Hello,

We sell toys under our own label, through our web shop and the large marketplaces. We want a remote-controlled toy cat for children from three up. It rolls on four ball-shaped wheels, mews, lights up its eyes and answers a stroke on the head. We expect 100,000 a year. The 2.4 GHz handset comes from another supplier, so please leave it out.

Ready to play, the cat has to fit a carton insert of 220 x 210 x 210 mm (length, width, height). With its cells it may weigh 500 g.

On fresh cells it should cross 3 m of smooth floor within 20 s and face about on the spot within 6 s. It must not fall on its nose when the driver slams it into reverse. Children will want to pose the legs and turn the head by hand. The pose has to hold while the cat drives, with all four wheels on the floor.

It runs on 4.5 V from ordinary household cells, at least an hour to a set. Parents will put a cell in backwards, and that must do no harm. The cells must be out of reach without a tool.

It has to pass EN 71-1, ASTM F963 and EN 62115. Ears, nose, tail and wheels must stand a pull of 90 N, and the head a push of 133 N. Our returns come mostly from gears stripped when a child pushes the toy along, and from bits broken off in the parcel. It should survive five drops from 850 mm.

The cat should leave your gate for under 8 euros without handset and cells.

I take it you have a toy maker's usual reach: plush and sewing, die casting, blow and injection moulding, rubber, turned and pressed metal, wire work, pad printing, electronics assembly, and the trade's stockists for motors and fasteners.

Kind regards

---

**1. What the cat must withstand**

Driving loads are small. The cat comes to about 450 g, or 4.4 N. Children set the real loads: 90 N on anything they can grip and 133 N on the crown. A 90 N sideways pull on a wheel 52 mm below its leg's pivot gives 90 × 0.052 = 4.7 N m. The joints must be sized for that, not for driving.

**2. Two driven front wheels, no steering**

- One drive motor with a steered axle also needs two actuators, and it cannot turn on the spot.
- Two motors in the body would have to send power through shoulders that the child re-poses. They would also compete with the cells and the main board.
- So each front shin holds a complete drive, and only two wires cross the shoulder. The rear wheels idle.

The wheelbase is 129 mm and the front track 141 mm. Facing about makes the treads scrub sideways. I estimate 43 degrees a second, or about 4 s for the half turn.

The front axle stays an estimated 30 mm or more ahead of the mass centre in every pose. The controller ramps a reversal over 0.3 s. From 0.29 m/s forward to the same backward, that is 0.59 / 0.3 = 2 m/s², or 0.2 g. The mass centre could stand 30 / 0.2 = 150 mm high before the rear lifted.

**3. A gear train that can be pushed by hand**

The motor is a size 030 can, 15.5 x 12 x 18.6 mm. A worm on 21 teeth and two spur stages (24/12 and 26/12) give 91 to 1.

- Speed: 11,000 / 91 = 121 rpm on a 46.4 mm wheel, or 0.29 m/s.
- Stall torque at a stiff 4.5 V: 0.0028 × 91 × 0.43 = 0.11 N m.
- Torque that spins a tread: 1.3 N × 0.85 × 0.0232 m = 0.026 N m.

The worm cannot be driven backwards, so a child who presses down and pushes would strip the teeth. A slip clutch in each front wheel lets go at 0.045 N m. That is above what the floor can take in normal driving and below stall, which on real cells sags to about 0.065 N m. The output teeth then see 8.7 N over 3.6 mm of width, about 23 MPa.

Worm and middle gear are PA6, their partners acetal, so unlike plastics always mesh. The same drive, turned over, fits both legs. That saves a second set of moulds.

**4. Legs that click into matching poses**

A friction washer would let each leg stop anywhere, and the cat would rock on three wheels. Instead, a 0.3 mm steel leaf drops into notches every 15 degrees. The shoulders swing from 15 degrees tucked to 45 spread, the hips 30 degrees each way.

With a front leg fully spread, its share of the weight asks 1.3 N × 52 mm = 0.07 N m. The detent is estimated to let go at 0.13 and to click over at 0.2 N m.

Each hollow acetal pivot bears in the body's wall and again on a rib and screwed cap whose far edge lies 12.8 mm inside. The cap also keeps the leg in place while the body is open. The body's level seam runs through all four pivots, so each shell carries open half bores that draw straight from the mould.

**5. A head that turns without winding up its wires**

The neck is a cup screwed down through the collar. The head shells close round its 31 mm flange. A greased O-ring holds the setting, and a lug stops the head at 75 degrees each way. Deep ribs in the head stand over the flange and carry the 133 N. Ribs under the collar's pocket pass it on to the body.

**6. Ears, tail and nose that stay on**

- Ears: TPE, so they bend in a drop. Each root has a flange held by ribs in both head shells, with a pin through it.
- Tail: solid, 16 mm thick, moulded in rubber because a thermoplastic that thick would sink as it cools. Its barb is pulled through the rump and a screwed fork slides in behind. The root is 9.6 mm thick. At the fork's flats, 90 N over 56 mm² is 1.6 MPa. A 7 mm root would leave 31 mm² there, reach 2.9 MPa and bear only about 50 N as a lasting load. At the same stress the thicker one bears 50 × 56 / 31 = 90 N.
- Nose: sunk in a pocket and screwed from inside.

**7. Three AAA cells**

Running takes about 0.4 A, so an hour needs 0.4 Ah, which AAA alkaline cells should give. Three AA cells side by side would need about 12 mm more body width and roughly 35 g more, for running time that nobody asked for.

Lips beside each contact stand 0.45 mm proud of its dimple and hold the flat end of a reversed cell off it. The main board has its own guard as well. The door closes with a captive screw.

**8. Boards, wires and bought parts**

The main board (44 x 32 mm) hangs in the back shell. It carries receiver, controller, voice chip, two motor bridges and a resettable fuse for each motor. The lamp board, speaker and touch foil all sit in the rear head shell, so no wire goes to the face. The lamps shine through the white wall round the printed eyes.

Each motor's pair passes a 4.6 x 3.5 mm window in its pivot with the plug already fitted. Five wires rise through the neck. The wires have a slack bow at the shoulders and at the neck.

Bought: motors, speaker, slide switch, plugs and sockets, gear pins, E-clips, O-ring, screws, capacitors, foil and cable tie.

**Making, at 100,000 a year**

- Body, head, leg and wheel shells, collar, neck, nose, battery door, pivot caps, tail fork and speaker clamp: injection-moulded ABS. Body and head walls are 2 mm, leg walls 1.8 mm. These shells part on their seams with about 1 degree of draft.
- Gear cases, pivots, clutches, worm wheels and output gears: moulded acetal. Worm and middle gear: PA6.
- Ears and treads: moulded TPE. Tail: moulded rubber.
- Axles: cold-headed 23MnB4 steel, knurled and hardened.
- Detent leaves: stamped 301 stainless steel. Contacts: stamped, nickel-plated brass. Cell springs: coiled wire. Circuit boards: FR4, fitted with their parts in the electronics shop.

**Assembly**

1. Press worms onto motors and output gears onto axles. Fill and close the gear cases.
2. Close each leg, the front ones round their drives, and screw on the pivot.
3. Front wheels: hub and tread, clutch, E-clip, then the cemented dome. Rear wheels: one screw each, through the dome.
4. Fit speaker, lamp board, neck and ears in the rear head shell, then close the face.
5. Fit tail, collar, head, main board, leaves, legs and caps to the back shell.
6. Fit contacts and switch in the belly, plug in, and close it with six screws from below. Cells and battery door come last.

For service, those six screws open the body. The supply lead has a loop so that the belly can hang below it. The front domes are cemented, so a clutch cannot be reached without breaking one.

**Check against the brief**

- Size: met, 191 x 186 x 190 mm in the packing pose against 220 x 210 x 210 mm. With the legs spread it grows to about 228 mm long.
- Mass: not shown yet. The volumes of the pieces give about 450 g of the 500 g allowed. Wires, solder and the parts on the boards come on top, and have 50 g to spare, so a complete cat must be weighed.
- 3 m in 20 s: met. At the motor's rated load (0.28 of stall) the speed is 0.72 × 0.29 = 0.21 m/s, or 14 s. With the cells down to 1.3 V each, even the torque that spins a tread leaves 3.9 / 4.5 × 0.29 × (1 − 0.026 / 0.065) = 0.15 m/s, or just under 20 s, and plain rolling takes far less.
- Facing about in 6 s: to be tested. It depends on scrubbing treads.
- No fall in reverse: to be tested. The sum above leaves room, but it rests on an estimated mass centre.
- Pose holds: missed while left and right legs stand in different notches, otherwise to be tested. Weight and the drive's peak (the clutch's 0.045 N m, if the tread grips) together may reach about 0.17 N m, so a leg can shift in its notch, though it should not click over. The leaf must press harder, so that it lets go only above that load. This is not in the model yet. All four wheels touch the floor only while left and right legs stand in matching notches. Otherwise the brief is missed. Coupling left leg to right would cure that, but no leg could then be posed alone, so I ask the buyer whether matching poses will do for driving. The model has no such coupling. The head's ring, with an estimated 0.04 N m, is to be tested too.
- An hour at 4.5 V: to be tested.
- Reversed cell, and a tool for the door: met. The lips keep a reversed cell 0.45 mm off its contact, and the door's screw needs a screwdriver.
- 90 N pulls: missed at the wheels. At the ears, nose and tail: to be tested, with little margin. The wheels' fixings would bear only about 50 N as a lasting load, and the pivot caps rely on a rib in the belly to catch the pivot in a hard pull. Wall and cap bear the pivot 8.8 mm apart, so the 4.7 N m press on the cap with 4.7 / 0.0088 = 530 N. It is only 2.3 mm thick under the pivot, and at the hips the cells' bay leaves no room for a deeper one. Nor does a thicker pivot screw fit beside the plug's window. A wider pivot with a stronger screw and cap must be worked out. The model does not have it yet. Wheels and tail must have stood the 90 N before the cat is released.
- 133 N push, and drops: to be tested.
- Pushing by hand: to be tested. The clutch should slip at about 23 MPa in the output teeth, whose acetal yields at about 60 MPa. Its slip torque and wear, and the PA6 pinion that meets those teeth, have still to be proved.
- Standards: to be tested, once the legs' pivots are strengthened.
- Price: not costed. Parts, moulds and assembly must be priced before release. Keeping the price down are two motors only, one drive for both sides, one hub and one tread for all wheels, and timed moves without sensors on the wheels.

design.py (build123d, millimetres) builds the pieces and their assembly, and ends with product, the parts list, where each made piece names the folder of its shop programs. Its other words: bodies: what moves as one, the first standing still; joins: how the copies of a body hold; joints: a tree, each at 0 in the pose drawn; stops: copies that meet at the end of a range; couples: gears, screws, belts and cables; rolls: how it runs on the floor; springs: their two ends; cables: drawn only; order: each copy with the way it comes from, and how far; show: about six seconds of the product at work; along: threaded on before the wire is fixed; bends: pressed aside as the other moves; yearly: how many are made in a year; spec: the ratings, loads, sizes and flows of such a product; drives: what moves each axis. Part 1 of 3:

FILE: design.py
"""Remote-controlled toy cat on four ball wheels. x is forward, y to the cat's left, z up."""
import math
from bisect import bisect
from functools import cache
from itertools import accumulate

from build123d import *


# ---------------------------------------------------------------- axes
SEAM_Z = 75  # the torso's level seam runs through all four leg pivots
NECK_X = 52
PIVOT_X = {"front": 43, "rear": -38}
SEAT_Y = {"front": 30.5, "rear": 28.5}  # the torso's round seats for the thighs
LEG_Y = {"front": 42, "rear": 40}  # the seam between a leg's two shells
WHEEL_X = {"front": 65, "rear": -64}
WHEEL_OUT = 28.5  # from a leg's seam to the middle of its wheel
WHEEL_R = 23.2
FORWARD = {"front": 1, "rear": -1}  # the way that the paw lies from the pivot
THIGH_ANGLE = {"front": 9, "rear": 14}  # from upright
SHIN_ANGLE = {"front": 28, "rear": 35}
NECK_SWING = 75  # each way
LEG_SWING = {"front": (-15, 45), "rear": (-30, 30)}  # tucked in, and spread; the front axle stays over 30 ahead of the mass centre

# ---------------------------------------------------------------- outer forms
# Each form runs from a tip (place, middle) through rows (place, from, to, below the seam, above the seam) to a tip.
# FULL says how square the sections are, below and above the seam: 2 is an ellipse.
TORSO = [(-66, 0), (-58, -19, 19, 20.5, 21), (-44, -27.5, 27.5, 28, 28.5), (-28, -27.5, 27.5, 28, 27.5), (-8, -24.5, 24.5, 25.5, 21.5),
         (10, -25.5, 25.5, 26, 22.5), (30, -29, 29, 28, 26.5), (48, -29.5, 29.5, 28.5, 28.5), (64, -24.5, 24.5, 22, 24), (75.5, 0)]
TORSO_FULL = (2.15, 2.35)
HEAD = [(106, 0), (114, -34, 34, 20, 29), (122, -40, 40, 28.5, 38), (134, -42, 42, 34, 42), (148, -40.5, 40.5, 35, 39), (162, -35.5, 35.5, 30.5, 30.5),
        (173, -26.5, 26.5, 23, 21.5), (183, 0)]
HEAD_FULL = (2.1, 2.4)
MUZZLE = [(113, 0), (121, -25.5, 25.5, 1, 24), (131, -30, 30, 1, 28), (143, -25.5, 25.5, 1, 25.8), (153, 0)]
MUZZLE_FULL, MUZZLE_ROOT = (2, 2.55), 23  # it starts inside the head, this far ahead of the seam
THIGH = {"front": [(-19.5, 1), (-10, -14.5, 16, 10.5, 10), (0, -16.5, 17, 11.2, 13), (12, -15, 17.5, 11.2, 13.2), (24, -9.5, 14.5, 9.5, 9), (35, 3)],
         "rear": [(-20.5, 0), (-10, -16, 16.5, 10.5, 8), (0, -17.5, 18.5, 11.2, 11), (12, -15, 18, 11.2, 12), (24, -9.5, 14, 10, 9), (35, 3)]}
THIGH_FULL = (3.2, 2.7)
SHIN = {"front": [(-45, 0), (-35, -13.5, 13.5, 9, 9.5), (-24, -16, 16, 11.3, 12), (-10, -17.5, 17.5, 11.8, 13.2), (0, -16.8, 16.8, 11.8, 13.2), (8, -12.8, 12.8, 10.5, 11.5), (15.5, 0)],
        "rear": [(-42, 0), (-33, -13.5, 13.5, 9, 9), (-24, -16.5, 16.5, 9.8, 11), (-11, -18, 18, 9.5, 12), (-1, -17.5, 17.5, 8, 12.8), (7, -13.5, 13.5, 6, 11.5), (14.5, 0)]}
SHIN_FULL = {"front": (2.7, 3.3), "rear": (2.7, 2.8)}
# The tail, from its root to its tip: inner edge (x, z), outer edge (x, z), half its thickness.
TAIL = [((-44.7, 98.9), (-54.8, 92.1), 5.3), ((-48.2, 104.2), (-58.8, 98.3), 5.3), ((-51.7, 109.6), (-63.3, 105.4), 5.4), ((-53.2, 115), (-67.3, 113), 5.6), ((-53, 119), (-68.5, 121.5), 6),
        ((-52.2, 121.6), (-65.5, 130), 6.4), ((-50.6, 123.2), (-59.5, 137), 7), ((-48.8, 123.3), (-50.5, 140.5), 7.6), ((-47.3, 122), (-42, 138.8), 8), ((-46, 120), (-36.5, 132), 7.6),
        ((-44.6, 118.4), (-35.5, 125), 5.8), ((-42.8, 117.6), (-37, 120.6), 3.4), ((-41.2, 117.6), (-39, 118.6), 1.3)]
TUFTS = [(-65, 117.5, 80), (-63.2, 125.5, 105), (-60, 132.2, 125), (-53.5, 136.8, 155), (-46.5, 135.8, 195)]  # x, z, angle
TUFT = (6.5, 4.7, 4.6)  # half its length, height and thickness
# The ear stands on a chord of the head's outline. Rows: out from the chord, from, to along it, share of the root's thickness.
EAR_AT, EAR_LEAN, EAR_RAKE = (31.3, 162), 57, 0.05  # the rake: backward for each millimetre out
EAR = [(-7, -19.6, 17.3, 1.08), (-4, -18.5, 17.4, 1.06), (2, -15.8, 17.2, 1), (12.5, -8, 17.1, 0.74), (22.9, 1.8, 16.7, 0.46), (26.5, 6.3, 16.2, 0.35), (28.6, 9.8, 15.2, 0.22), (29.5, 12.2, 13.6, 0.06)]
EAR_SECTION = [(0, 0), (0.09, 2.5), (0.35, 4.1), (0.7, 5.8), (0.93, 5.6), (1, 0), (0.94, -7), (0.7, -7.8), (0.35, -5.3), (0.09, -2.8)]  # share of the width, forward
# The ear's dish, from its floor forward: how far forward, and three corners (along the chord, out).
EAR_DISH = [(0.1, [(0, 10.5), (6, 10.5), (7.5, 16.5)]), (0.9, [(-5.5, 8), (8.5, 8.5), (10.5, 21.5)]), (2.8, [(-10, 6), (10.5, 6.5), (12, 25)]), (7.2, [(-17, 4), (13, 4), (14, 31)])]
NOSE = [(42, 142.8, 8.5, 5.4), (45.5, 142.8, 8.35, 5.25), (48.5, 142.6, 7.8, 4.9), (50.7, 142.1, 6.2, 4), (51.9, 141.6, 3.5, 2.3), (52.3, 141.4, 0.6, 0.4)]  # forward, height, half width, half height
EYE_AT = (14.8, 161.5)  # the eyes are printed on the unbroken face
MUZZLE_BLEND, EAR_BLEND, KNEE_BLEND, BALL_BLEND = 4, 1.5, 2, 2.5
MOUTH = [(0, 128.4), (3, 127), (8, 125.9), (14, 125.8), (21, 127.5), (28, 131.6)]
MOUTH_W, MOUTH_DEEP = 1.5, 0.9
COLLAR_TOP, COLLAR_TOP_R = 29.5, 16  # above the torso's seam
COLLAR_FOOT_X, COLLAR_FOOT = 50, (20, 22)  # the ellipse where it meets the chest, in plan
COLLAR_SEAT = 15.5  # the floor of its pocket
BAND_X, BAND_DEEP, BAND_SLOPE = (-10, -1.5), 1, 1.1  # the waist band's floor; the level seam and the door run through it, so the waist is rigid
BALL_R, BALL_BACK, TREAD_W, TREAD_EDGE_R = 22.4, 14.5, 18.2, 21.4
DRAFT, RIB_DRAFT = 1, 0.7  # degrees
LEAN = math.tan(math.radians(DRAFT))
LOW, HIGH = (Align.CENTER, Align.CENTER, Align.MIN), (Align.CENTER, Align.CENTER, Align.MAX)


def stations(rows, wall, count=29):
    """Sections (place, middle, half width, below, above) at even turns from tip to tip, on smooth curves through the rows, less a wall."""
    centre, reach = (rows[0][0] + rows[-1][0]) / 2, (rows[-1][0] - rows[0][0]) / 2
    turns = [math.acos((centre - r[0]) / reach) for r in rows[1:-1]]
    keys = [((r[1] + r[2]) / 2, *(v / math.sin(t) for v in ((r[2] - r[1]) / 2, r[3], r[4]))) for r, t in zip(rows[1:-1], turns)]
    turns, keys = [0, *turns, math.pi], [(rows[0][1], *keys[0][1:]), *keys, (rows[-1][1], *keys[-1][1:])]
    steps = [b - a for a, b in zip(turns, turns[1:])]
    rates = [[(v - u) / h for u, v in zip(a, b)] for a, b, h in zip(keys, keys[1:], steps)]
    slopes = [[0] * 4, *([(p * k + q * h) / (h + k) for p, q in zip(a, b)] for a, b, h, k in zip(rates, rates[1:], steps, steps[1:])), [0] * 4]

    def at(turn):
        i = bisect(turns, turn) - 1
        t, h = (turn - turns[i]) / steps[i], steps[i]
        key = [(1 + 2 * t) * (1 - t) ** 2 * a + t * (1 - t) ** 2 * h * p + t * t * (3 - 2 * t) * b + t * t * (t - 1) * h * q for a, b, p, q in zip(keys[i], keys[i + 1], slopes[i], slopes[i + 1])]
        return centre - reach * math.cos(turn), key[0], *(v * math.sin(turn) for v in key[1:])

    found = []
    for k in range(count):
        turn = 0.05 + (math.pi - 0.1) * k / (count - 1)
        here, before, after = at(turn), at(turn - 0.01), at(turn + 0.01)
        rise = [math.atan2(b - a, after[0] - before[0]) for a, b in zip(before[2:], after[2:])]
        found.append((here[0] + wall * math.sin(rise[0]), here[1], *(v - wall * math.cos(r) for v, r in zip(here[2:], rise))))
    return found


def arch(x, middle, half, high, full):
    """Half a section, standing on the seam, with draft from the seam on."""
    lean = min(1.5 * LEAN * abs(high), 0.2 * half)
    fine = [Vector(x, middle + half, 0)]
    for k in range(1, 200):
        c, s = math.cos(k * math.pi / 200), math.sin(k * math.pi / 200)
        r = (abs(c) ** full + s ** full) ** (-1 / full)
        fine.append(Vector(x, middle + (half - lean * r * s) * r * c, high * r * s))
    fine.append(Vector(x, middle - half, 0))
    run = [0, *accumulate((b - a).length for a, b in zip(fine, fine[1:]))]
    spots = [(bisect(run, s := run[-1] * k / 14) - 1, s) for k in range(1, 14)]
    points = [fine[0], *(fine[i] + (fine[i + 1] - fine[i]) * ((s - run[i]) / (run[i + 1] - run[i])) for i, s in spots), fine[-1]]
    ways = [Vector(0, -lean, way * high).normalized() * (run[-1] / 14) for way in (1, -1)]
    return Wire([Edge.make_spline(points, ways, parameters=list(range(15)), scale=False), Edge.make_line(fine[-1], fine[0])])


def closed(arches):
    """Lofts arches that stand on z = 0, and closes the loft with a true plane there."""
    faces = sorted(Solid.make_loft(arches).faces(), key=lambda f: max(abs(e.position_at(0.5).Z) for e in f.edges()))
    return Solid(Shell([Face(faces[0].outer_wire()), *faces[1:]])).fix()


def form(rows, full, side, wall=0.0, count=29):
    """The half of a form that lies above (side 1) or below (-1) its seam, z = 0; with a wall."""
    return closed([arch(x, middle, half, above if side > 0 else -below, full[side > 0]) for x, middle, half, below, above in stations(rows, wall, count)])


@cache
def torso_form(side, wall=0.0):
    """Torso pieces have their origin on the seam."""
    return form(TORSO, TORSO_FULL, side, wall, 35)


@cache
def head_form(side, wall=0.0):
    """Head pieces have x across, y up from the floor and z forward from the seam."""
    return form(HEAD, HEAD_FULL, side, wall).rotate(Axis.Z, 90)


@cache
def muzzle_form(wall=0.0):
    return form(MUZZLE, MUZZLE_FULL, 1, wall, 21).rotate(Axis.Z, 90).translate((0, 0, MUZZLE_ROOT))


@cache
def face_form():
    with BuildPart() as face:
        add([head_form(1), muzzle_form()])
        fillet(face.edges().filter_by(lambda crease: crease.position_at(0.5).Z > 3).sort_by(SortBy.LENGTH)[-1], MUZZLE_BLEND)
    return face.part


def wheel_at(end):
    """Leg pieces are those of a right leg: x forward and y up from the pivot, z outward from the leg's seam."""
    return WHEEL_X[end] - PIVOT_X[end], WHEEL_R - SEAM_Z


def limb(rows, full, side, wall, at, angle, way):
    """A form that hangs from at, and leans by angle toward the paw."""
    rows = [(r[0], way * r[1]) if len(r) == 2 else (r[0], *sorted((way * r[1], way * r[2])), *r[3:]) for r in rows]
    return form(rows, full, side, wall, 21).rotate(Axis.Z, way * angle - 90).translate((*at, 0))


@cache
def leg_form(end, side, wall=0.0):
    with BuildPart() as leg:
        add(limb(THIGH[end], THIGH_FULL, side, wall, (0, 0), THIGH_ANGLE[end], FORWARD[end]))
        add(limb(SHIN[end], SHIN_FULL[end], side, wall, wheel_at(end), SHIN_ANGLE[end], FORWARD[end]))
        if not wall:
            fillet([crease for crease in leg.edges() if abs(crease.position_at(0.5).Z) > 3], KNEE_BLEND)
    return leg.part


@cache
def tail_form():
    """The tail's right half: x forward, y up from the floor, z to the right."""
    arches = []
    for inner, outer, thick in TAIL:
        a, b = Vector(*inner), Vector(*outer)
        arches.append(Plane((a + b) / 2, x_dir=(b - a).cross(Vector(0, 0, 1)), z_dir=(0, 0, 1)) * arch(0, 0, (b - a).length / 2, thick, 2.1))
    return closed(arches)


@cache
def tufts():
    long, high, thick = TUFT
    return [form([(-long, 0), (0, -high, high, thick, thick), (long, 0)], (2, 2), 1, count=11).rotate(Axis.Z, 180 - angle).translate((x, y, 0)) for x, y, angle in TUFTS]


@cache
def ear_form(play=0.0):
    """The left ear before it is dished: x along the chord, downward, y out from it, z forward."""
    rings = []
    for k, (out, low, high, share) in enumerate(EAR):
        points = [Vector(play - low - along * (high - low + 2 * play), out - play * (k == 0), forward * (share + play / 5) - EAR_RAKE * out) for along, forward in EAR_SECTION]
        rings.append(ring(points))
    return Solid.make_loft(rings)


@cache
def nose_form(wall=0.0):
    rows = NOSE[:-2] if wall > 0.5 else NOSE
    with BuildPart() as nose:
        for k, (forward, height, wide, high) in enumerate(rows):
            with BuildSketch(Plane.XY.offset(forward - wall * k / 3)):
                with Locations((0, height)):
                    Ellipse(wide - wall, high - wall)
        loft()
    return nose.part


@cache
def collar_line():
    """Points round the collar's foot, on the chest."""
    spots = [(COLLAR_FOOT_X + COLLAR_FOOT[0] * math.cos(k * math.pi / 8), COLLAR_FOOT[1] * math.sin(k * math.pi / 8)) for k in range(16)]
    return [max((p for p, _ in torso_form(1).find_intersection_points(Axis((x, y, 0), (0, 0, 1)))), key=lambda p: p.Z) for x, y in spots]


def ring(points):
    return Wire([Edge.make_spline(points, periodic=True, parameters=list(range(len(points) + 1)))])


def collar_ring(grow, height):
    """The collar's foot in plan, made larger by grow; height gives each point's z from its z on the chest."""
    return ring([Vector(p.X + grow * math.cos(k * math.pi / 8), p.Y + grow * math.sin(k * math.pi / 8), height(p.Z)) for k, p in enumerate(collar_line())])


@cache
def collar_form(wall=0.0):
    top = [Vector(NECK_X, 0, COLLAR_TOP - wall) + Vector(math.cos(k * math.pi / 8), math.sin(k * math.pi / 8)) * (COLLAR_TOP_R - 0.6 * wall) for k in range(16)]
    return Solid.make_loft([collar_ring(0.1 - wall, lambda z: COLLAR_SEAT - wall), collar_ring(-0.1 - wall, lambda z: z + 0.2 - 0.6 * wall), ring(top)], ruled=True)


# ---------------------------------------------------------------- walls and screws
WALL, LEG_WALL, RIB = 2, 1.8, 1.3
PLAY = 0.15  # each side, between mouldings
LIP_H, LIP_STEP = 1, 0.9  # the tongue and rebate along the seams
PILOT, CLEAR, BOSS, POST, FLOOR = 1.85, 2.5, 4.6, 7.6, 1.6  # for 2.2 tapping screws
WELL = 5

# ---------------------------------------------------------------- torso
TORSO_SCREWS = [((x, side * y), z) for x, y, z in ((57, 8, 4), (-21.5, 21, 0), (-56.5, 9, 3)) for side in (1, -1)]
SEAT_D = 18
PIVOT_D, PIVOT_KEY, PIVOT_FLATS, PIVOT_BORE, PIVOT_FLOOR = 11.2, 6, 8.6, 8.6, 0.8  # across the key's tip
PIVOT_LANDS, PIVOT_RIB, PIVOT_PLAY, PIVOT_FLANGE = (3, 12.8), 2.2, 0.2, 7  # how far inside the seat the wall and the rib end
PIVOT_SCREW, PIVOT_WIRE, PLUG_WINDOW = 2.1, -1.95, (4.6, 3.5)  # the screw lies above the axis, the window that passes the motor's plug below it
CAP_W, CAP_T, CAP_H, CAP_CHAMFER, CAP_SCREWS = 5, 3.5, 8.1, 1.2, 20
END_FLOAT = 0.3
# Each leg is held by its detent alone. The leaf presses with 10 N in a notch and 22 N on a crest; greased, it lets go at 0.13 N m and clicks over at 0.2.
DETENT_R, DETENT_ROUNDS, DETENT_PITCH, DETENT_NOTCHES = (9.7, 11.1), (0.5, 0.2), 15, 7  # roots and crests, before they are rounded
SECTOR_R, SECTOR_ANGLE, SECTOR_CORE, STOP_GAP = 11, 120, (6.4, 8.5, 100), 6.2  # the core: from, to, angle
LEAF_T, LEAF_BEND_R, LEAF_ANGLE, LEAF_SLOPE, LEAF_SPAN, LEAF_TAB = 0.3, 1.2, 50, 0.6, 20, (1.3, 4)
LEAF_Z = 11  # its underside, above the pivot. It is drawn at rest: a notch lifts its nose 0.65, a crest 1.4
NECK_SCREWS, NECK_BOSS, NECK_SLOT = [(NECK_X + way * 9.3, 0) for way in (-1, 1)], 5.8, (14, 6)  # the five-way plug passes the slot
NECK_FLOOR_RIBS = (8, 9.5), ((-13.3, -5.3, 13.3), 6.5)  # under the collar's pocket, where and how deep: beside the slot, and across at the screws
TAIL_AT, TAIL_TILT = (-52.5, 99.3), 31
TAIL_SPIGOT, TAIL_FLATS, TAIL_BARB = 9.6, 6.4, (13.6, 1.9, 7.6, 6)  # the barb: across, its land, across its tip, its length
KEEPER_Z, KEEPER_T, KEEPER_W, KEEPER_SCREW = 15, 2.5, 12.6, 10  # its top, above the seam; its screw, ahead of the tail
CELL_D, CELL_L, CELL_PITCH, CELL_Z = 10.3, 44.3, 11.2, -13  # IEC R03 (AAA), 10.5 x 44.5 at most
BAY_X, BAY_HALF, BAY_ROOF, BAY_WALL = (-36.5, 13), 16.8, -7.4, 1.4
BAY_MID = sum(BAY_X) / 2
DOOR_SCREW, DOOR_PAD, DOOR_TONGUE, DOOR_TAB, DOOR_TAB_Z = -41.5, -23, (19, 11), (3, 1.4), -22.6
CONTACT_T, CONTACT, CONTACT_BEND_R, DIMPLE = 0.3, (8.8, 7), 0.3, (2.4, 0.6)
CONTACT_TAB, CONTACT_SHIFT = (2.4, 3), 2.1  # the tabs stand beside the cells' axes, under the flat of the roof
GROOVE_GAP, GROOVE_LIP = 0.45, 0.9  # the lips stand 0.45 proud of a dimple, and hold the flat end of a reversed cell off it
DOOR_SCREW_L, DOOR_WAIST, DOOR_HOLE = 12, (1.7, 6.8), 1.9  # the door's screw is captive on its waist
DOOR_BOSS, DOOR_RELIEF = 5.8, (3.2, 5.5)  # unscrewed, its thread lies free in the relief
COIL_D, COIL_WIRE, COIL_FREE = 6, 0.45, 8.5
COIL_L = BAY_X[1] - BAY_X[0] - 2 * CONTACT_T - DIMPLE[1] - CELL_L
BOARD_X, BOARD_Z, BOARD, BOARD_T, BOARD_CORNER = 1, 10, (44, 32), 1.2, 1.5  # it hangs in the upper shell with its parts down
BOARD_HOLES, BOARD_RESTS = [(-18.5, -11.5), (8.5, 11.5)], [(-18.5, 11.5), (8.5, -7)]
# JST PH and Molex PicoBlade: pitch, length beyond a pitch for each way, width, height of the socket, height with its plug
CONNECTORS = {"PH": (2, 1.9, 4.5, 6, 8), "PicoBlade": (1.25, 1.75, 3.2, 4.2, 5.2)}
MAIN_SOCKETS = {"supply": ("PH", 2, (-18.5, 0), 90), "left": ("PicoBlade", 2, (-9.8, 13), 0), "right": ("PicoBlade", 2, (-9.8, -13), 0),
                "head": ("PH", 5, (4, -12.5), 0)}  # kind, ways, place, turn
SWITCH_X, SWITCH_Z, SWITCH_EARS, SWITCH_TRAVEL, SWITCH_LEVER = 32, -20.5, 15, 3, (3, 8.8)

# ---------------------------------------------------------------- head
NECK_D, NECK_WALL, NECK_FLANGE, NECK_FLANGE_Y, NECK_LUG_R = 26, 2.2, (31, 2.4), 116, 19
NECK_PLATE_Y, RING_CORD, RING_SQUEEZE = 113.4, 1.5, 0.25  # in silicone grease, the ring holds the head with about 0.04 N m
HEAD_SCREWS = [(23, 125, 22), (-23, 125, 22), (0, 171, 8)]  # x, y, and z where post and boss meet
NECK_RIBS, NECK_RIB_Y = 8, (115, 128)  # beside the axis; they carry a push on the head down to the flange
EAR_FLANGE_X, EAR_FLANGE_T, EAR_FLANGE_Z, EAR_RIBS = (-14, 9), 2.4, (-11.5, 9.5), (-12, 7.5)  # both ribs of each shell hold the flange, before and behind
EAR_PIN_AT, EAR_PIN_D = (EAR_RIBS[1], -2), 3.6  # half of the pin stands in each shell
EAR_CORE = [(EAR[0][0], -6, -1.6, 9.5, 3.3), (11, -8.5, -2.7, 3.5, 1)]  # out, middle (along, forward), half width, half thickness
LAMP_AT, LAMP_Z, LAMP_BOARD = 153, -16, (46, 24)  # it stands on the speaker's clamp, and its lamps shine through the white face round the eyes
LAMP_SOCKETS = {"neck": ("PH", 5, (6, -6), 0), "speaker": ("PicoBlade", 2, (-8, -6), 0), "foil": ("PicoBlade", 2, (-5, 6), 0)}
SPEAKER_Y, SPEAKER_Z = 146, -28
SPEAKER_D = 28  # outside diameter
SPEAKER_H = 5  # depth over all
SPEAKER_RIM = 2  # width of the gasket on the rim
SPEAKER_RIM_H = 0.6  # gasket thickness
SPEAKER_TRAY = 2.6  # basket depth, rim to floor
SPEAKER_FLOOR = 22  # diameter of the basket's floor
SPEAKER_CUP = 13.5  # magnet cup diameter
SPEAKER_VENT = 2.2  # vents in the floor
SOUND_SLOTS, SLOT_W = [(-8, 13), (-4, 19), (0, 21), (4, 19), (8, 13)], 2
CLAMP_SCREWS, CLAMP_Z, CLAMP_T = 40, -22.5, 1.5
LAMP_HOLES = [(side * CLAMP_SCREWS / 2, SPEAKER_Y - LAMP_AT) for side in (1, -1)]
FOIL, FOIL_T = (18, 10), 0.15
CABLE_TIE_BUNDLE, CABLE_TIE_W, CABLE_TIE_T, CABLE_TIE_HEAD_L, CABLE_TIE_HEAD_W, CABLE_TIE_HEAD_H = 9.6, 2.5, 1, 5, 4.7, 3.6
TIE_AT = (HEAD_SCREWS[0][0] - 0.55, HEAD_SCREWS[0][1] + 0.55, 6)  # round the left post and the neck's wires

# ---------------------------------------------------------------- legs and wheels
SHIN_SCREWS = {"front": [(-9.7, 0, -4.3)], "rear": [(-2.5, 10.5, 0), (29.5, -9.5, 0)]}  # up the shin, across it toward the paw's side, and z where post and boss meet
THIGH_PINS, PIN_D = [(12, 10), (12, -8)], 2.2
SOCKET_Z, SOCKET_FLOOR = SEAT_Y["front"] - LEG_Y["front"] + PIVOT_KEY, 1.5
GUSSET, GUSSET_Z = (1.1, 40), (0.5, 13)  # on the boss for the pivot's screw: thickness, span; from, to
ANKLE_D, ANKLE_Z = 15, 13.7  # the pad that the wheel bears on
STUB_D, STUB_STEP, STUB_TIP, STUB_END, STUB_WALL, STUB_FILLET = 11, 4.6, 4.4, 7.5, 2, 0.8  # step and end from the wheel's middle
DRUM_R, WHEEL_WALL, HUB_BORE, HUB_D, HUB_END = 19.3, 1.7, STUB_D + 0.25, STUB_D + 3.2, -4
DRUM_SLOPE, HUB_WAIST, DOME_LAND = 0.13, -9.1, 0.7  # draft of the drum; where the hub's bore is narrowest
DOME_HOLE, DOME_SPIGOT, TREAD_KEYS, TREAD_KEY_D = 6.2, 3.6, 4, 1.8
TREAD_STRETCH = 0.4  # on the radius: a tread is moulded 2 % under its drum
CLUTCH_R, CLUTCH_PEGS, CLUTCH_PEG_D, CLUTCH_ARM, CLUTCH_BUMP_D, CLUTCH_Z = 19, 24, 5, (15, 1.05, 60), 3.2, (-3.8, 2.2)  # the arm: radius, thickness, angle
CLUTCH_SHOULDER, CLUTCH_END, CLUTCH_PRELOAD, CLUTCH_LEAD_IN = -1.5, (8.5, 5.2), 0.04, 2.4  # from the shoulder to its short end it sits on the axle's hexagon
CLUTCH_SLIP = 0.045  # N m, either way: 23 MPa in the output gear's teeth. A tread spins on the floor at 0.026, and on cells at 1.3 V the motors stall at 0.065

# ---------------------------------------------------------------- wheel drive: x up the shin from the axle, z outward from the worm's axis; teeth and bores are greased
MODULE, PRESSURE, BACKLASH, SHIFT = 0.4, 20, 0.08, 0.3
WORM_WHEEL_Z, PINION_Z, MIDDLE_Z, OUTPUT_Z = 21, 12, 24, 26  # teeth
RATIO = WORM_WHEEL_Z * MIDDLE_Z * OUTPUT_Z / PINION_Z ** 2  # 91 to 1
WORM_R, WORM_L, WORM_BACKLASH = 2.2, 7.8, 0.16
PIN_Y = WORM_R + MODULE * WORM_WHEEL_Z / 2
MIDDLE_AT = (math.sqrt((MODULE * (PINION_Z + OUTPUT_Z) / 2) ** 2 - PIN_Y ** 2), PIN_Y)
WORM_WHEEL_AT = (MIDDLE_AT[0] + MODULE * (PINION_Z + MIDDLE_Z) / 2, PIN_Y)
LEVELS = (-1.4, 1.4, 3.7, 7.6)  # the three planes of mesh lie between these
GEAR_GAP, GEAR_FLOAT, GEAR_HUB, LEAD_IN = 0.3, 0.2, 3.6, 0.3
AXLE_D, AXLE_END, AXLE_L, AXLE_JOURNAL, AXLE_HEX, AXLE_COLLAR = 3, -2.7, 38, 5, 4.1, (6.4, 6.3, 7.7)  # the collar: across, from, to
CLIP_SHAFT, CLIP_GROOVE, CLIP_D, CLIP_T = 4, 3.2, 7, 0.6  # DIN 6799
CLIP_ROOM = 0.25  # between the clutch and the clip's groove
GEAR_PIN_D, GEAR_PIN_FOOT, GEAR_PINS = 1.5, -4.8, [(WORM_WHEEL_AT, 12), (MIDDLE_AT, 14)]  # where, and how long
GEAR_PIN_ROOM, GEAR_PIN_COVERS = 0.7, (0.9, 0)  # in the lid: over a pin, which ISO 2338 lets be 0.5 too long, and over each hole
CASE_Z, CASE_WALL, CASE_FLOOR, CASE_RIM, NOSE_D = 0.5, 1.1, -2.95, 3.2, 8  # CASE_Z: the worm's axis from the leg's seam
CASE_STEP, CASE_ROOF = LEVELS[2] + GEAR_FLOAT, LEVELS[3] + GEAR_FLOAT
CASE_SCREWS, CASE_LUG, CASE_HOOD, CRADLE_X = [(11, -6.6), (20.8, 11.2)], (-5.1, FLOOR), 27, 25
CASE_DOWELS, DOWEL_D, DOWEL_H = [(-4, -7.2), (20.5, -10.2)], 1.7, 4.5
MOTOR_X, MOTOR_D, MOTOR_FLATS, MOTOR_L, MOTOR_BOSS, MOTOR_SHAFT = 17.3, 15.5, 12, 18.6, (5, 1), (1.5, 9)  # a size 030 can
MOTOR_FLOAT = 0.3
MOTOR_RPM, MOTOR_STALL, GEAR_EFFICIENCY = 11000, 0.0028, 0.43  # at 4.5 V; N m


# ---------------------------------------------------------------- features that many mouldings share
def peg(d, at, tip, root, draft=RIB_DRAFT):
    """A round boss or core pin along z that is d across at its tip and grows toward its root."""
    high = abs(root - tip)
    return Solid.make_cone(d / 2, d / 2 + high * math.tan(math.radians(draft)), high, Plane((*at, tip), x_dir=(1, 0, 0), z_dir=(0, 0, root - tip)))


def rod(d, at, z0, z1):
    return Solid.make_cylinder(d / 2, abs(z1 - z0), Plane((*at, min(z0, z1))))


def rib(size, at, tip, root, draft=RIB_DRAFT):
    """A rib or pocket along z that has this size at its tip and grows toward its root."""
    grow, way = abs(root - tip) * math.tan(math.radians(draft)), math.copysign(1, root - tip)
    corner = Plane((at[0] - size[0] / 2, at[1] + way * size[1] / 2, tip), x_dir=(1, 0, 0), z_dir=(0, -way, 0))
    return Solid.make_wedge(size[0], abs(root - tip), size[1], -grow, -grow, size[0] + grow, size[1] + grow, corner)


def block(x, y, z):
    return Solid.make_box(abs(x[1] - x[0]), abs(y[1] - y[0]), abs(z[1] - z[0]), Plane((min(x), min(y), min(z))))


def pilot(at, mouth, end, d=PILOT):
    """A cored hole that is d across at its mouth."""
    return peg(d, at, mouth, end, -RIB_DRAFT)


def boss(at, tip, root, d=BOSS):
    """A boss for a tapping screw, cored down to the wall that it stands on."""
    return peg(d, at, tip, root) - pilot(at, tip, root)


def cone(d0, d1, at, z0, z1):
    return Solid.make_cone(d0 / 2, d1 / 2, abs(z1 - z0), Plane((*at, z0), x_dir=(1, 0, 0), z_dir=(0, 0, z1 - z0)))


def lead_in(d, at, mouth, way, size=LEAD_IN):
    """The chamfer of a bore that runs from its mouth up (1) or down (-1)."""
    return cone(d + 2 * size, d - 0.2, at, mouth, mouth + way * (size + 0.1))


def sector(radius, angle, toward):
    ends = [Vector(radius, 0).rotate(Axis.Z, toward + way * angle / 2) for way in (-1, 0, 1)]
    return Face(Wire([Edge.make_line((0, 0), ends[0]), Edge.make_three_point_arc(*ends), Edge.make_line(ends[2], (0, 0))]))


def well(at, joint, root, grow=0.0):
    """The well for a screw's head, whose floor ends at joint."""
    return peg(WELL + 2 * grow, at, joint + math.copysign(FLOOR - grow, root - joint), root)


def beyond(side):
    """All that lies past the seam, for the shell on that side."""
    return block((-300, 300), (-300, 300), (0, -300 * side))


def lip(forms, side, gaps):
    """The tongue that stands on the lower (side -1) shell's rim, or the rebate for it."""
    rim = lambda wall: forms(-1, wall).faces().filter_by(Plane.XY).sort_by(SortBy.AREA)[-1]
    outer, inner, high = (LIP_STEP, WALL + 0.3, LIP_H + 0.2) if side > 0 else (LIP_STEP + 0.1, WALL - 0.1, LIP_H)
    with BuildPart() as strip:
        extrude(Face(rim(outer).outer_wire(), [rim(inner).outer_wire()]), high, dir=(0, 0, 1))
        add(gaps(0 if side > 0 else 0.3), mode=Mode.SUBTRACT)
    return strip.part


# ---------------------------------------------------------------- torso
PIVOTS = [(end, side) for end in ("front", "rear") for side in (1, -1)]


def pivot_d(inside):
    """The pivot's diameter, this far inside its seat."""
    return PIVOT_D + 2 * (PIVOT_KEY + inside) * math.tan(math.radians(RIB_DRAFT))


def journals(land, outside):
    """The pivots' bores through the wall (land 0) or the rib (1), to outside their seats."""
    inside = PIVOT_LANDS[land] + 1
    return [Solid.make_cylinder((pivot_d(PIVOT_LANDS[land]) + PIVOT_PLAY) / 2, inside + outside, Plane((PIVOT_X[end], side * (SEAT_Y[end] - inside), 0), x_dir=(1, 0, 0), z_dir=(0, side, 0)))
            for end, side in PIVOTS]


def seats(half):
    """The thighs' seats, which lean in from the seam for draft."""
    return [Solid.make_cylinder(SEAT_D / 2, 6, Plane((PIVOT_X[end], side * SEAT_Y[end], 0), x_dir=(1, 0, 0), z_dir=(0, -side, -half * LEAN))) - beyond(half) for end, side in PIVOTS]


def flange_at(end, side):
    """The middle of a pivot's toothed sector and of its detent leaf."""
    return PIVOT_X[end], side * (SEAT_Y[end] - PIVOT_LANDS[1] - END_FLOAT - PIVOT_FLANGE / 2)


def cap_at(end, side, way=0):
    """The middle of a pivot's cap, or its front (1) or rear (-1) screw."""
    return PIVOT_X[end] + way * CAP_SCREWS / 2, side * (SEAT_Y[end] - PIVOT_LANDS[1] + CAP_W / 2)


def pivot_bearings():
    """In the upper shell: for each pivot the rib that its sector lies behind, between the bosses for its cap."""
    with BuildPart() as bearings:
        for end, side in PIVOTS:
            add(rib((CAP_SCREWS - 2.4, PIVOT_RIB), (PIVOT_X[end], side * (SEAT_Y[end] - PIVOT_LANDS[1] + PIVOT_RIB / 2)), 0, 30))
            add([boss(cap_at(end, side, way), 0, 30) for way in (1, -1)])
        add(journals(1, -PIVOT_LANDS[0] - 1), mode=Mode.SUBTRACT)
    return bearings.part


def leaf_rests(end, side):
    """Two pockets that back a detent leaf's ends and hold it lengthwise."""
    x, y = flange_at(end, side)
    long, wide = LEAF_TAB
    pocket = rib((LEAF_SPAN + 2 * long + 0.1, wide + 0.1), (x, y), LEAF_Z + LEAF_T, 0)
    return [rib((2 * long, wide + 3 * RIB), (x + way * (LEAF_SPAN / 2 + long), y + side * RIB / 2), LEAF_Z - 1.8, 30) - pocket for way in (1, -1)]


def leg_stop(end, side):
    """In the lower shell: a rib on which the pivot's sector lands at each end of its swing."""
    (tucked, spread), x, y = LEG_SWING[end], PIVOT_X[end], side * (SEAT_Y[end] - PIVOT_LANDS[1] - END_FLOAT - WALL)
    with BuildPart() as stop:
        add(rib((2 * SECTOR_R, WALL), (x, y), STOP_GAP, -30))
        with BuildSketch(Plane((x, y, 0), x_dir=(1, 0, 0), z_dir=(0, -1, 0))):
            add(sector(2 * SECTOR_R, SECTOR_ANGLE + spread - tucked, 90 + FORWARD[end] * (spread + tucked) / 2))
            Circle(STOP_GAP)
            Rectangle(2 * STOP_GAP, SECTOR_R, align=(Align.CENTER, Align.MIN))
        extrude(amount=WALL, both=True, mode=Mode.SUBTRACT)
        if end == "front":  # at the hips, the bay's wall braces the rib
            add(rib((RIB, 16), (x, y + side * 8), -CAP_H - 1.5, -30))
    return stop.part


def torso_lip_gaps(grow):
    spans = [(BAND_X[0] - 2 * BAND_SLOPE, BAND_X[1] + 2 * BAND_SLOPE), *((x - SEAT_D / 2 - 0.5, x + SEAT_D / 2 + 0.5) for x in PIVOT_X.values())]
    return [block((a - grow, b + grow), (-40, 40), (-1, 3)) for a, b in spans]


@cache
def band(half, wall=0.0):
    """The recess of the waist band, with its sloping edges; with a wall, what that takes from the room inside."""
    rear, front = BAND_X[0] - wall / 2, BAND_X[1] + wall / 2
    arches = []
    for x, deep in ((rear - BAND_SLOPE, -0.3), (rear, BAND_DEEP), (front, BAND_DEEP), (front + BAND_SLOPE, -0.3)):
        _, middle, wide, below, above = min(stations(TORSO, wall + deep, 281), key=lambda row: abs(row[0] - x))
        arches.append(arch(x, middle, wide, above if half > 0 else -below, TORSO_FULL[half > 0]))
    return block((rear - BAND_SLOPE, front + BAND_SLOPE), (-35, 35), (0, 35 * half)) - Solid.make_loft(arches, ruled=True)


def tail_seat(lift=0.0):
    return Plane((TAIL_AT[0], 0, TAIL_AT[1] - SEAM_Z), x_dir=(0, 1, 0), z_dir=(-math.sin(math.radians(TAIL_TILT)), 0, math.cos(math.radians(TAIL_TILT)))).offset(lift)


def upper_recesses(grow=0.0):
    """The collar's pocket and the tail's socket; with grow, the walls round them."""
    pocket = Solid.make_loft([collar_ring(0.2 + grow, lambda z: COLLAR_SEAT - grow), collar_ring(0.4 + grow, lambda z: 35)], ruled=True)
    return [pocket, peg(TAIL_SPIGOT + 0.1 + 2 * grow, (TAIL_AT[0], 0), KEEPER_Z, 35)]


def neck_floor_ribs():
    """They carry the pull of the neck's screws and of the chest's out to the walls."""
    (beside, deep), (across, shallow), floor = *NECK_FLOOR_RIBS, COLLAR_SEAT - FLOOR
    along = [rib((2 * COLLAR_FOOT[0] + 4, RIB), (COLLAR_FOOT_X + 2, side * beside), floor - deep, floor + FLOOR / 2) - [peg(BOSS - 1, at, 0, 30) for at, _ in TORSO_SCREWS] for side in (1, -1)]
    return along + [rib((RIB, 2 * beside), (NECK_X + x, 0), floor - shallow, floor + FLOOR / 2) for x in across]


def make_upper_shell():
    with BuildPart() as room:
        add(torso_form(1, WALL))
        add([band(1, WALL), *upper_recesses(FLOOR)], mode=Mode.SUBTRACT)
        add([pivot_bearings(), *neck_floor_ribs(), *(boss(at, z, 30) for at, z in TORSO_SCREWS)], mode=Mode.SUBTRACT)
        add([rest for end, side in PIVOTS for rest in leaf_rests(end, side)], mode=Mode.SUBTRACT)
        add([boss((BOARD_X - x, y), BOARD_Z, 30) for x, y in BOARD_HOLES] + [peg(2.4, (BOARD_X - x, y), BOARD_Z, 30) for x, y in BOARD_RESTS], mode=Mode.SUBTRACT)
        add(boss((TAIL_AT[0] + KEEPER_SCREW, 0), KEEPER_Z, 30), mode=Mode.SUBTRACT)
    with BuildPart() as shell:
        add(torso_form(1))
        add(seats(1))
        add(band(1), mode=Mode.SUBTRACT)
        add(room.part, mode=Mode.SUBTRACT)
        add(lip(torso_form, 1, torso_lip_gaps), mode=Mode.SUBTRACT)
        add(upper_recesses(), mode=Mode.SUBTRACT)
        add(Solid.make_cylinder(10, 5, tail_seat()), mode=Mode.SUBTRACT)
        add(journals(0, 1), mode=Mode.SUBTRACT)
        with BuildSketch(Plane.XY.offset(COLLAR_SEAT)):  # for the neck's screws and wires
            with Locations(*NECK_SCREWS):
                Circle(CLEAR / 2)
            with Locations((NECK_X, 0)):
                SlotOverall(*NECK_SLOT, rotation=90)
        extrude(amount=-FLOOR - 0.5, mode=Mode.SUBTRACT)
    return shell.part


def door_tongue(grow):
    return rib((DOOR_TONGUE[0] + 2 * grow, DOOR_TONGUE[1] + 2 * grow), (BAY_X[0], 0), DOOR_PAD + max(grow, 0), -35)


CONTACTS = [(way, cells, way * y) for cells, y in ((1, -CELL_PITCH), (2, CELL_PITCH / 2)) for way in (1, -1)]  # front (1) or rear wall, cells, middle


def contact_width(cells):
    return CONTACT[0] + CELL_PITCH * (cells - 1)


def contact_tabs(cells):
    """Where a contact's tabs stand, from its middle."""
    return [-CONTACT_SHIFT] if cells == 1 else [way * (CELL_PITCH / 2 - CONTACT_SHIFT) for way in (1, -1)]


def contact_holders():
    """A facing on each end wall of the bay. The contacts slide up its grooves, behind lips, until they meet a stop."""
    thick, top = GROOVE_GAP + GROOVE_LIP, CELL_Z + CONTACT[1] / 2
    with BuildPart() as holders:
        add([rib((2 * thick - 0.1, 3 * BAY_HALF), (x, 0), CELL_Z - CONTACT[1] / 2 - 1, 0) for x in BAY_X])
        for way, cells, y in CONTACTS:
            x, wide = BAY_X[way > 0], contact_width(cells)
            add([rib((2 * GROOVE_GAP - 0.1, wide + 0.1), (x, y), top, -25), rib((4 * thick, wide - 2 * GROOVE_LIP), (x, y), top, -25)], mode=Mode.SUBTRACT)
    return holders.part


def tab_slots():
    """Through the stops and the roof, for the contacts' tabs."""
    thick = GROOVE_GAP + GROOVE_LIP + 0.1
    return [rib((thick, CONTACT_TAB[0] + 0.2), (BAY_X[way > 0] - way * thick / 2, y - way * tab), BAY_ROOF + BAY_WALL, CELL_Z) for way, cells, y in CONTACTS for tab in contact_tabs(cells)]


def door_pilot(grow=0.0):
    """The relief and the pilot for the door's screw; with grow, the boss round them."""
    at, end = (DOOR_SCREW, 0), DOOR_PAD - FLOOR + DOOR_SCREW_L + 1
    if grow:
        return [peg(DOOR_BOSS - 2 * (BAY_WALL - grow), at, end + grow, -30), rib((BAY_X[0] - DOOR_SCREW - grow, 2 * grow), ((BAY_X[0] + DOOR_SCREW) / 2, 0), end + grow, -30)]
    return [peg(DOOR_RELIEF[0], at, DOOR_PAD + DOOR_RELIEF[1], DOOR_PAD), pilot(at, DOOR_PAD + DOOR_RELIEF[1], end)]


def bay(grow=0.0):
    """The cells' bay and the recess for the door's tongue; with grow, the walls round them."""
    with BuildPart() as room:
        add(rib((BAY_X[1] - BAY_X[0] + 2 * grow, 2 * (BAY_HALF + grow)), (BAY_MID, 0), BAY_ROOF + grow, -35))
        eaves, radius = room.edges().group_by(Axis.Z)[-1].filter_by(Axis.X), BAY_HALF - CELL_PITCH - 0.4 + grow
        chamfer(eaves, radius * (2 - math.sqrt(2))) if grow else fillet(eaves, radius)
        if not grow:
            add(contact_holders(), mode=Mode.SUBTRACT)
        add([door_tongue(grow), *door_pilot(grow)])
    return room.part


def tab_windows():
    """Windows in the bay's front wall, open from above, for the door's tabs."""
    return [rib((BAY_WALL + 1.2, DOOR_TAB[0] + 0.4), (BAY_X[1] + BAY_WALL / 2 + 0.5, side * CELL_PITCH / 2), DOOR_TAB_Z - 0.1, 0) for side in (1, -1)]


def make_lower_shell():
    posts, leg_stops = [peg(POST, at, z, -30) for at, z in TORSO_SCREWS], [leg_stop(end, side) for end, side in PIVOTS]
    with BuildPart() as room:
        add(torso_form(-1, WALL))
        add([band(-1, WALL), bay(BAY_WALL)], mode=Mode.SUBTRACT)
        add(posts + leg_stops, mode=Mode.SUBTRACT)
        add([boss((SWITCH_X + way * SWITCH_EARS / 2, 0), SWITCH_Z, -30) for way in (1, -1)], mode=Mode.SUBTRACT)
    with BuildPart() as shell:
        add(torso_form(-1))
        add(seats(-1))
        add(band(-1), mode=Mode.SUBTRACT)
        add(room.part, mode=Mode.SUBTRACT)
        add(lip(torso_form, -1, torso_lip_gaps))
        add([tall & beyond(-1) for tall in posts + leg_stops if tall.bounding_box().max.Z > 1])
        add([bay(), *(well(at, z, -35) for at, z in TORSO_SCREWS)], mode=Mode.SUBTRACT)
        add([rib((CELL_L - 6, RIB), (BAY_MID, side * CELL_PITCH / 2), BAY_ROOF - 3, BAY_ROOF + 0.5) for side in (1, -1)])  # between the cells
        add([*(rod(CLEAR, at, z - 3, z + 1.5) for at, z in TORSO_SCREWS), *tab_windows(), *tab_slots()], mode=Mode.SUBTRACT)
        add(journals(0, 1), mode=Mode.SUBTRACT)
        with BuildSketch(Plane.XY.offset(SWITCH_Z - 2)):  # for the switch's lever
            with Locations((SWITCH_X, 0)):
                RectangleRounded(SWITCH_LEVER[0] + SWITCH_TRAVEL + 1, SWITCH_LEVER[0] + 1, 0.6)
        extrude(amount=-10, mode=Mode.SUBTRACT)
    return shell.part


def door_boss(grow=0.0):
    return peg(WELL + 2 * grow, (DOOR_SCREW, 0), DOOR_PAD - FLOOR + grow, -35)

def make_battery_door():
    with BuildPart() as room:
        add(torso_form(-1, WALL))
        add([band(-1, WALL), peg(POST, (DOOR_SCREW, 0), DOOR_PAD, -35)], mode=Mode.SUBTRACT)
        add([rib((RIB, 2 * CELL_PITCH + 2), (BAY_MID + way * 16, 0), CELL_Z - CELL_D / 2 - 0.15, -35) for way in (1, -1)], mode=Mode.SUBTRACT)  # under the cells
    with BuildPart() as door:
        with BuildSketch(Plane.XY.offset(-10)):
            with Locations((BAY_MID - 0.05, 0)):
                RectangleRounded(BAY_X[1] - BAY_X[0] - 2 * PLAY, 2 * BAY_HALF - PLAY, 1)
            with Locations((BAY_X[0], 0)):
                RectangleRounded(DOOR_TONGUE[0] - 2 * PLAY, DOOR_TONGUE[1] - 2 * PLAY, 1)
        extrude(amount=-25)
        add(torso_form(-1), mode=Mode.INTERSECT)
        add(band(-1), mode=Mode.SUBTRACT)
        add(room.part, mode=Mode.SUBTRACT)
        for side in (1, -1):  # tabs that hook over the belly's wall
            across = (side * CELL_PITCH / 2 - DOOR_TAB[0] / 2, side * CELL_PITCH / 2 + DOOR_TAB[0] / 2)
            add(block((BAY_X[1] - 2.2, BAY_X[1] - 0.4), across, (DOOR_TAB_Z - 2, DOOR_TAB_Z + DOOR_TAB[1])))
            add(block((BAY_X[1] - 1, BAY_X[1] + BAY_WALL), across, (DOOR_TAB_Z, DOOR_TAB_Z + DOOR_TAB[1])))
        add([door_boss(), rod(DOOR_HOLE, (DOOR_SCREW, 0), DOOR_PAD, DOOR_PAD - 3)], mode=Mode.SUBTRACT)
    return door.part


def make_collar():
    with BuildPart() as room:
        add(collar_form(FLOOR) - block((0, 100), (-50, 50), (0, COLLAR_SEAT)))
        add([rib((RIB, 16), (NECK_X + way * 3.5, side * (NECK_SLOT[0] / 2 + 9.5)), COLLAR_SEAT, 35) for way in (1, -1) for side in (1, -1)], mode=Mode.SUBTRACT)  # they take a push on the head from the side
    with BuildPart() as collar:
        add(collar_form())
        add(room.part, mode=Mode.SUBTRACT)
        with BuildSketch(Plane.XY.offset(COLLAR_TOP)):  # the neck's bosses and wires pass here
            with Locations((NECK_X, 0)):
                SlotCenterToCenter(NECK_SCREWS[1][0] - NECK_SCREWS[0][0], NECK_BOSS + 0.6)
                SlotOverall(*NECK_SLOT, rotation=90)
        extrude(amount=-FLOOR - 1, mode=Mode.SUBTRACT)
    return collar.part


def make_neck():
    """A cup that is screwed down on the collar. The head turns on its flange, whose front lug ends the swing."""
    flange_z = NECK_FLANGE_Y - SEAM_Z
    top = flange_z + NECK_FLANGE[1]
    with BuildPart() as neck:
        add(peg(NECK_D - 0.2, (NECK_X, 0), COLLAR_TOP, flange_z))
        with BuildSketch(Plane.XY.offset(flange_z)):
            with Locations((NECK_X, 0)):
                Circle(NECK_FLANGE[0] / 2)
                add(sector(NECK_LUG_R, 2 * (90 - NECK_SWING), 0))
        extrude(amount=NECK_FLANGE[1])
        add(peg(NECK_D - 2 * NECK_WALL, (NECK_X, 0), COLLAR_TOP + NECK_WALL, top), mode=Mode.SUBTRACT)
        add([boss(at, COLLAR_SEAT, COLLAR_TOP, NECK_BOSS) for at in NECK_SCREWS])
        with BuildSketch(Plane.XY.offset(COLLAR_TOP)):
            with Locations((NECK_X, 0)):
                SlotOverall(*NECK_SLOT, rotation=90)
        extrude(amount=NECK_WALL, mode=Mode.SUBTRACT)
    return neck.part


def leaf_nose():
    """How far the leaf's nose stands below its underside."""
    turn = math.radians(LEAF_ANGLE)
    return (2 * LEAF_BEND_R + LEAF_T) * (1 - math.cos(turn)) + LEAF_SLOPE * math.sin(turn)


def plug_window(z0, z1):
    """Passes the motor's plug through the thigh's socket and the pivot."""
    with BuildPart() as window:
        add(rib(PLUG_WINDOW, (0, PIVOT_WIRE), z0, z1))
        fillet(window.edges().filter_by(lambda edge: abs(edge.tangent_at().Z) > 0.9), 0.5)
    return window.part


def make_leg_pivot():
    """z = 0 is the torso's seat, and the thigh lies at +z."""
    front = -PIVOT_LANDS[1] - END_FLOAT
    back, (core_from, core_to, core_angle) = front - PIVOT_FLANGE, SECTOR_CORE
    teeth = [Vector(DETENT_R[k % 2 == DETENT_NOTCHES % 2], 0).rotate(Axis.Z, 90 + k * DETENT_PITCH / 2) for k in range(-DETENT_NOTCHES, DETENT_NOTCHES + 1)]
    ends = [Vector(SECTOR_R, 0).rotate(Axis.Z, 90 + way * SECTOR_ANGLE / 2) for way in (-1, 1)]
    with BuildPart() as pivot:
        with BuildSketch(Plane.XY.offset(back)) as outline:
            Polygon((0, 0), ends[0], *teeth, ends[1], align=None)
            for radius, rounding in zip(DETENT_R, DETENT_ROUNDS):
                fillet([corner for corner in outline.vertices() if abs(Vector(corner).length - radius) < 0.01], rounding)
        extrude(amount=PIVOT_FLANGE)
        with BuildSketch(Plane.XY.offset(back)):
            add(sector(core_to, core_angle, 90))
            Circle(core_from, mode=Mode.SUBTRACT)
        extrude(amount=PIVOT_FLANGE - FLOOR, taper=RIB_DRAFT, mode=Mode.SUBTRACT)
        add([peg(PIVOT_D - 0.1, (0, 0), back + 3, front), peg(PIVOT_D, (0, 0), PIVOT_KEY, front)])
        add(rod(2 * PIVOT_D, (0, 0), END_FLOAT, PIVOT_KEY) - rib((PIVOT_FLATS, 3 * PIVOT_D), (0, 0), PIVOT_KEY, 0), mode=Mode.SUBTRACT)
        chamfer(pivot.edges().group_by(Axis.Z)[-1], LEAD_IN)
        add(peg(PIVOT_BORE, (0, 0), -PIVOT_FLOOR, back), mode=Mode.SUBTRACT)
        add([rod(CLEAR, (0, PIVOT_SCREW), -1, PIVOT_KEY), plug_window(PIVOT_KEY, -1)], mode=Mode.SUBTRACT)
    return pivot.part


def saddle(half):
    """The cap's bore stands high by half the pivot's play, so that the detent's leaf cannot press the pivot off its axis."""
    return Solid.make_cylinder((pivot_d(PIVOT_LANDS[1]) + PIVOT_PLAY) / 2, 2 * half, Plane.XZ.offset(-half)).translate((0, 0, PIVOT_PLAY / 2))


def make_pivot_cap():
    """A saddle under the pivot's inner end. It takes the leg's tilting moment, and holds leg and leaf in the upper shell while that is open."""
    with BuildPart() as cap:
        add(rib((CAP_SCREWS - CAP_W, CAP_W), (0, 0), -CAP_H, 0))
        chamfer(cap.edges().group_by(Axis.Z)[0], CAP_CHAMFER)  # clear of the cells' bay
        Box(CAP_SCREWS + 2 * CAP_W, CAP_W, 2 * CAP_T)
        add(saddle(CAP_W), mode=Mode.SUBTRACT)
        with BuildSketch():
            RectangleRounded(CAP_SCREWS + CAP_W, CAP_W - 0.02, 1.5)
        extrude(amount=-CAP_H - 1, taper=RIB_DRAFT, mode=Mode.INTERSECT)
        add([rod(CLEAR, (way * CAP_SCREWS / 2, 0), 0, -CAP_T) for way in (1, -1)], mode=Mode.SUBTRACT)
    return cap.part


def leaf_foot():
    """Where the leaf runs straight again, beside its nose."""
    turn = math.radians(LEAF_ANGLE)
    return (2 * LEAF_BEND_R + LEAF_T) * math.sin(turn) + LEAF_SLOPE * math.cos(turn)


def leaf_plan(gain=0.0):
    """The leaf tapers toward its ends, so that it is stressed evenly; gain is what each half grows by when it lies flat."""
    long, wide = LEAF_TAB
    quarter = [(leaf_foot() + 1 + gain, PIVOT_FLANGE / 2), (LEAF_SPAN / 2 - 0.5 + gain, wide / 2), (LEAF_SPAN / 2 + long + gain, wide / 2)]
    half = [(x, -y) for x, y in quarter] + quarter[::-1]
    return half + [(-x, -y) for x, y in half]


def make_detent_leaf():
    """A spring strip whose nose draws the pivot into a notch, so that the legs are set alike; z = 0 is its underside."""
    r, half = LEAF_BEND_R, LEAF_SPAN / 2 + LEAF_TAB[0]
    with BuildPart() as leaf:
        with BuildSketch(Plane.XZ):
            with BuildLine():
                for up in (0, LEAF_T):
                    nose = CenterArc((0, r + LEAF_T - leaf_nose()), r + LEAF_T - up, -90 - LEAF_ANGLE, 2 * LEAF_ANGLE)
                    for way in (1, -1):
                        bend = CenterArc((way * leaf_foot(), -r), r + up, 90, way * LEAF_ANGLE)
                        Line(nose @ (way > 0), bend @ 1)
                        Line(bend @ 0, (way * half, up))
                for way in (1, -1):
                    Line((way * half, 0), (way * half, LEAF_T))
            make_face()
        extrude(amount=PIVOT_FLANGE / 2, both=True)
        with BuildSketch():
            Polygon(*leaf_plan(), align=None)
        extrude(amount=2 * leaf_nose(), both=True, mode=Mode.INTERSECT)
    return leaf.part


CONTACT_KNEE = BAY_ROOF + BAY_WALL - CELL_Z - CONTACT_BEND_R  # where a tab begins to bend, above the cell's axis


def cell_spots(cells):
    return [(CELL_PITCH * (k - (cells - 1) / 2), 0) for k in range(cells)]


def contact(cells, bent=True):
    """A plate for the ends of one cell or two: z toward the cells, y up. A dimple meets each plus pole or centres a spring. The tabs are bent over the bay's roof after fitting."""
    flat, (top, high) = math.pi / 2 * (CONTACT_BEND_R + CONTACT_T / 2) + CONTACT_TAB[1], DIMPLE
    with BuildPart() as plate:
        with BuildSketch():
            RectangleRounded(contact_width(cells), CONTACT[1], 0.5)
            with Locations(*[(x, 0) for x in contact_tabs(cells)]):
                Rectangle(CONTACT_TAB[0], CONTACT_KNEE + (0 if bent else flat), align=(Align.CENTER, Align.MIN))
        extrude(amount=CONTACT_T)
        for z, mode in ((CONTACT_T, Mode.ADD), (0, Mode.SUBTRACT)):
            add([cone(top + 2 * high, top, at, z, z + high) for at in cell_spots(cells)], mode=mode)
        for x in contact_tabs(cells) if bent else ():
            with BuildSketch(Plane.YZ.offset(x)):
                with Locations((CONTACT_KNEE, CONTACT_T + CONTACT_BEND_R)):
                    add(sector(CONTACT_BEND_R + CONTACT_T, 90, -45))
                    Circle(CONTACT_BEND_R, mode=Mode.SUBTRACT)
                with Locations((CONTACT_KNEE + CONTACT_BEND_R, CONTACT_T + CONTACT_BEND_R)):
                    Rectangle(CONTACT_T, CONTACT_TAB[1], align=(Align.MIN, Align.MIN))
            extrude(amount=CONTACT_TAB[0] / 2, both=True)
    return plate.part


def make_end_contact():
    return contact(1)


def make_bridge_contact():
    return contact(2)


def make_cell_spring():
    with BuildPart() as spring:
        Cylinder(COIL_D / 2, COIL_L, align=LOW)
        Cylinder(COIL_D / 2 - COIL_WIRE, COIL_L, align=LOW, mode=Mode.SUBTRACT)
    return spring.part


def make_main_board():
    with BuildPart() as board:
        with BuildSketch():
            RectangleRounded(*BOARD, BOARD_CORNER)
            with Locations(*BOARD_HOLES):
                Circle(CLEAR / 2, mode=Mode.SUBTRACT)
        extrude(amount=BOARD_T)
    return board.part


# ---------------------------------------------------------------- tail
def under_tail_seat(lift):
    return block((-20, 20), (-20, lift), (-20, 20)).rotate(Axis.Z, TAIL_TILT).translate((*TAIL_AT, 0))


def make_tail():
    """One soft, solid moulding."""
    (barb, land, tip, long), groove = TAIL_BARB, SEAM_Z + KEEPER_Z
    foot = groove - KEEPER_T - 0.1
    with BuildPart() as root:  # the barb is pulled through the rump's socket, and the keeper slides in behind it
        with BuildSketch(Plane.XY.move(Pos(TAIL_AT[0], 0))):
            Polygon((0, foot - long), (tip / 2, foot - long), (barb / 2, foot - land), (barb / 2, foot), (TAIL_SPIGOT / 2, foot), (TAIL_SPIGOT / 2, TAIL_AT[1] + 5), (0, TAIL_AT[1] + 5), align=None)
        revolve(axis=Axis((TAIL_AT[0], 0, 0), (0, 1, 0)))
        add(under_tail_seat(0), mode=Mode.INTERSECT)
        add([block((-70, -30), (foot, groove), (side * TAIL_FLATS / 2, side * barb)) for side in (1, -1)], mode=Mode.SUBTRACT)
    with BuildPart() as tail:
        add(tail_form())
        for tuft in tufts():
            add(tuft)
        mirror(about=Plane.XY)
        add(under_tail_seat(0), mode=Mode.SUBTRACT)
        add(root.part)
    return tail.part


def make_tail_keeper():
    """A fork that takes the tail by its flats, between barb and socket; its origin lies on the tail's axis."""
    prong, slot = TAIL_BARB[0] / 2 - 0.3, TAIL_FLATS + 0.1  # the prongs end short of the rump's wall
    with BuildPart() as keeper:
        with BuildSketch() as outline:
            with Locations((-prong, 0)):
                RectangleRounded(prong + KEEPER_SCREW + 3.5, KEEPER_W, 1.5, align=(Align.MIN, Align.CENTER))
            with Locations((TAIL_SPIGOT / 2 + 0.2, 0)):
                RectangleRounded(3 * prong, slot, 1, align=(Align.MAX, Align.CENTER), mode=Mode.SUBTRACT)
            chamfer(outline.vertices().group_by(Axis.X)[0].filter_by_position(Axis.Y, -slot / 2 - 0.1, slot / 2 + 0.1), 0.8)
            with Locations((KEEPER_SCREW, 0)):
                Circle(CLEAR / 2, mode=Mode.SUBTRACT)
        extrude(amount=-KEEPER_T)
    return keeper.part


# ---------------------------------------------------------------- head
def ear_place(side):
    return Location((side * EAR_AT[0], EAR_AT[1], 0), (0, 0, -side * EAR_LEAN))


def ear_root():
    """The flange that lies in the notches of the head's ribs."""
    return block(EAR_FLANGE_X, (EAR[0][0], EAR[0][0] + EAR_FLANGE_T), EAR_FLANGE_Z)


def both_ears(shapes):
    left = [ear_place(1) * shape for shape in shapes]
    return left + [shape.mirror(Plane.YZ) for shape in left]


@cache
def ear_nests(play=PLAY):
    size = (EAR_FLANGE_X[1] - EAR_FLANGE_X[0] + 2 * play, EAR_FLANGE_T + 2 * play + 0.1)
    with BuildPart() as nest:
        add([ear_form(play), *(rib(size, (sum(EAR_FLANGE_X) / 2, EAR[0][0] + EAR_FLANGE_T / 2), z + math.copysign(play, z), 0) for z in EAR_FLANGE_Z)])
    return both_ears([nest.part])
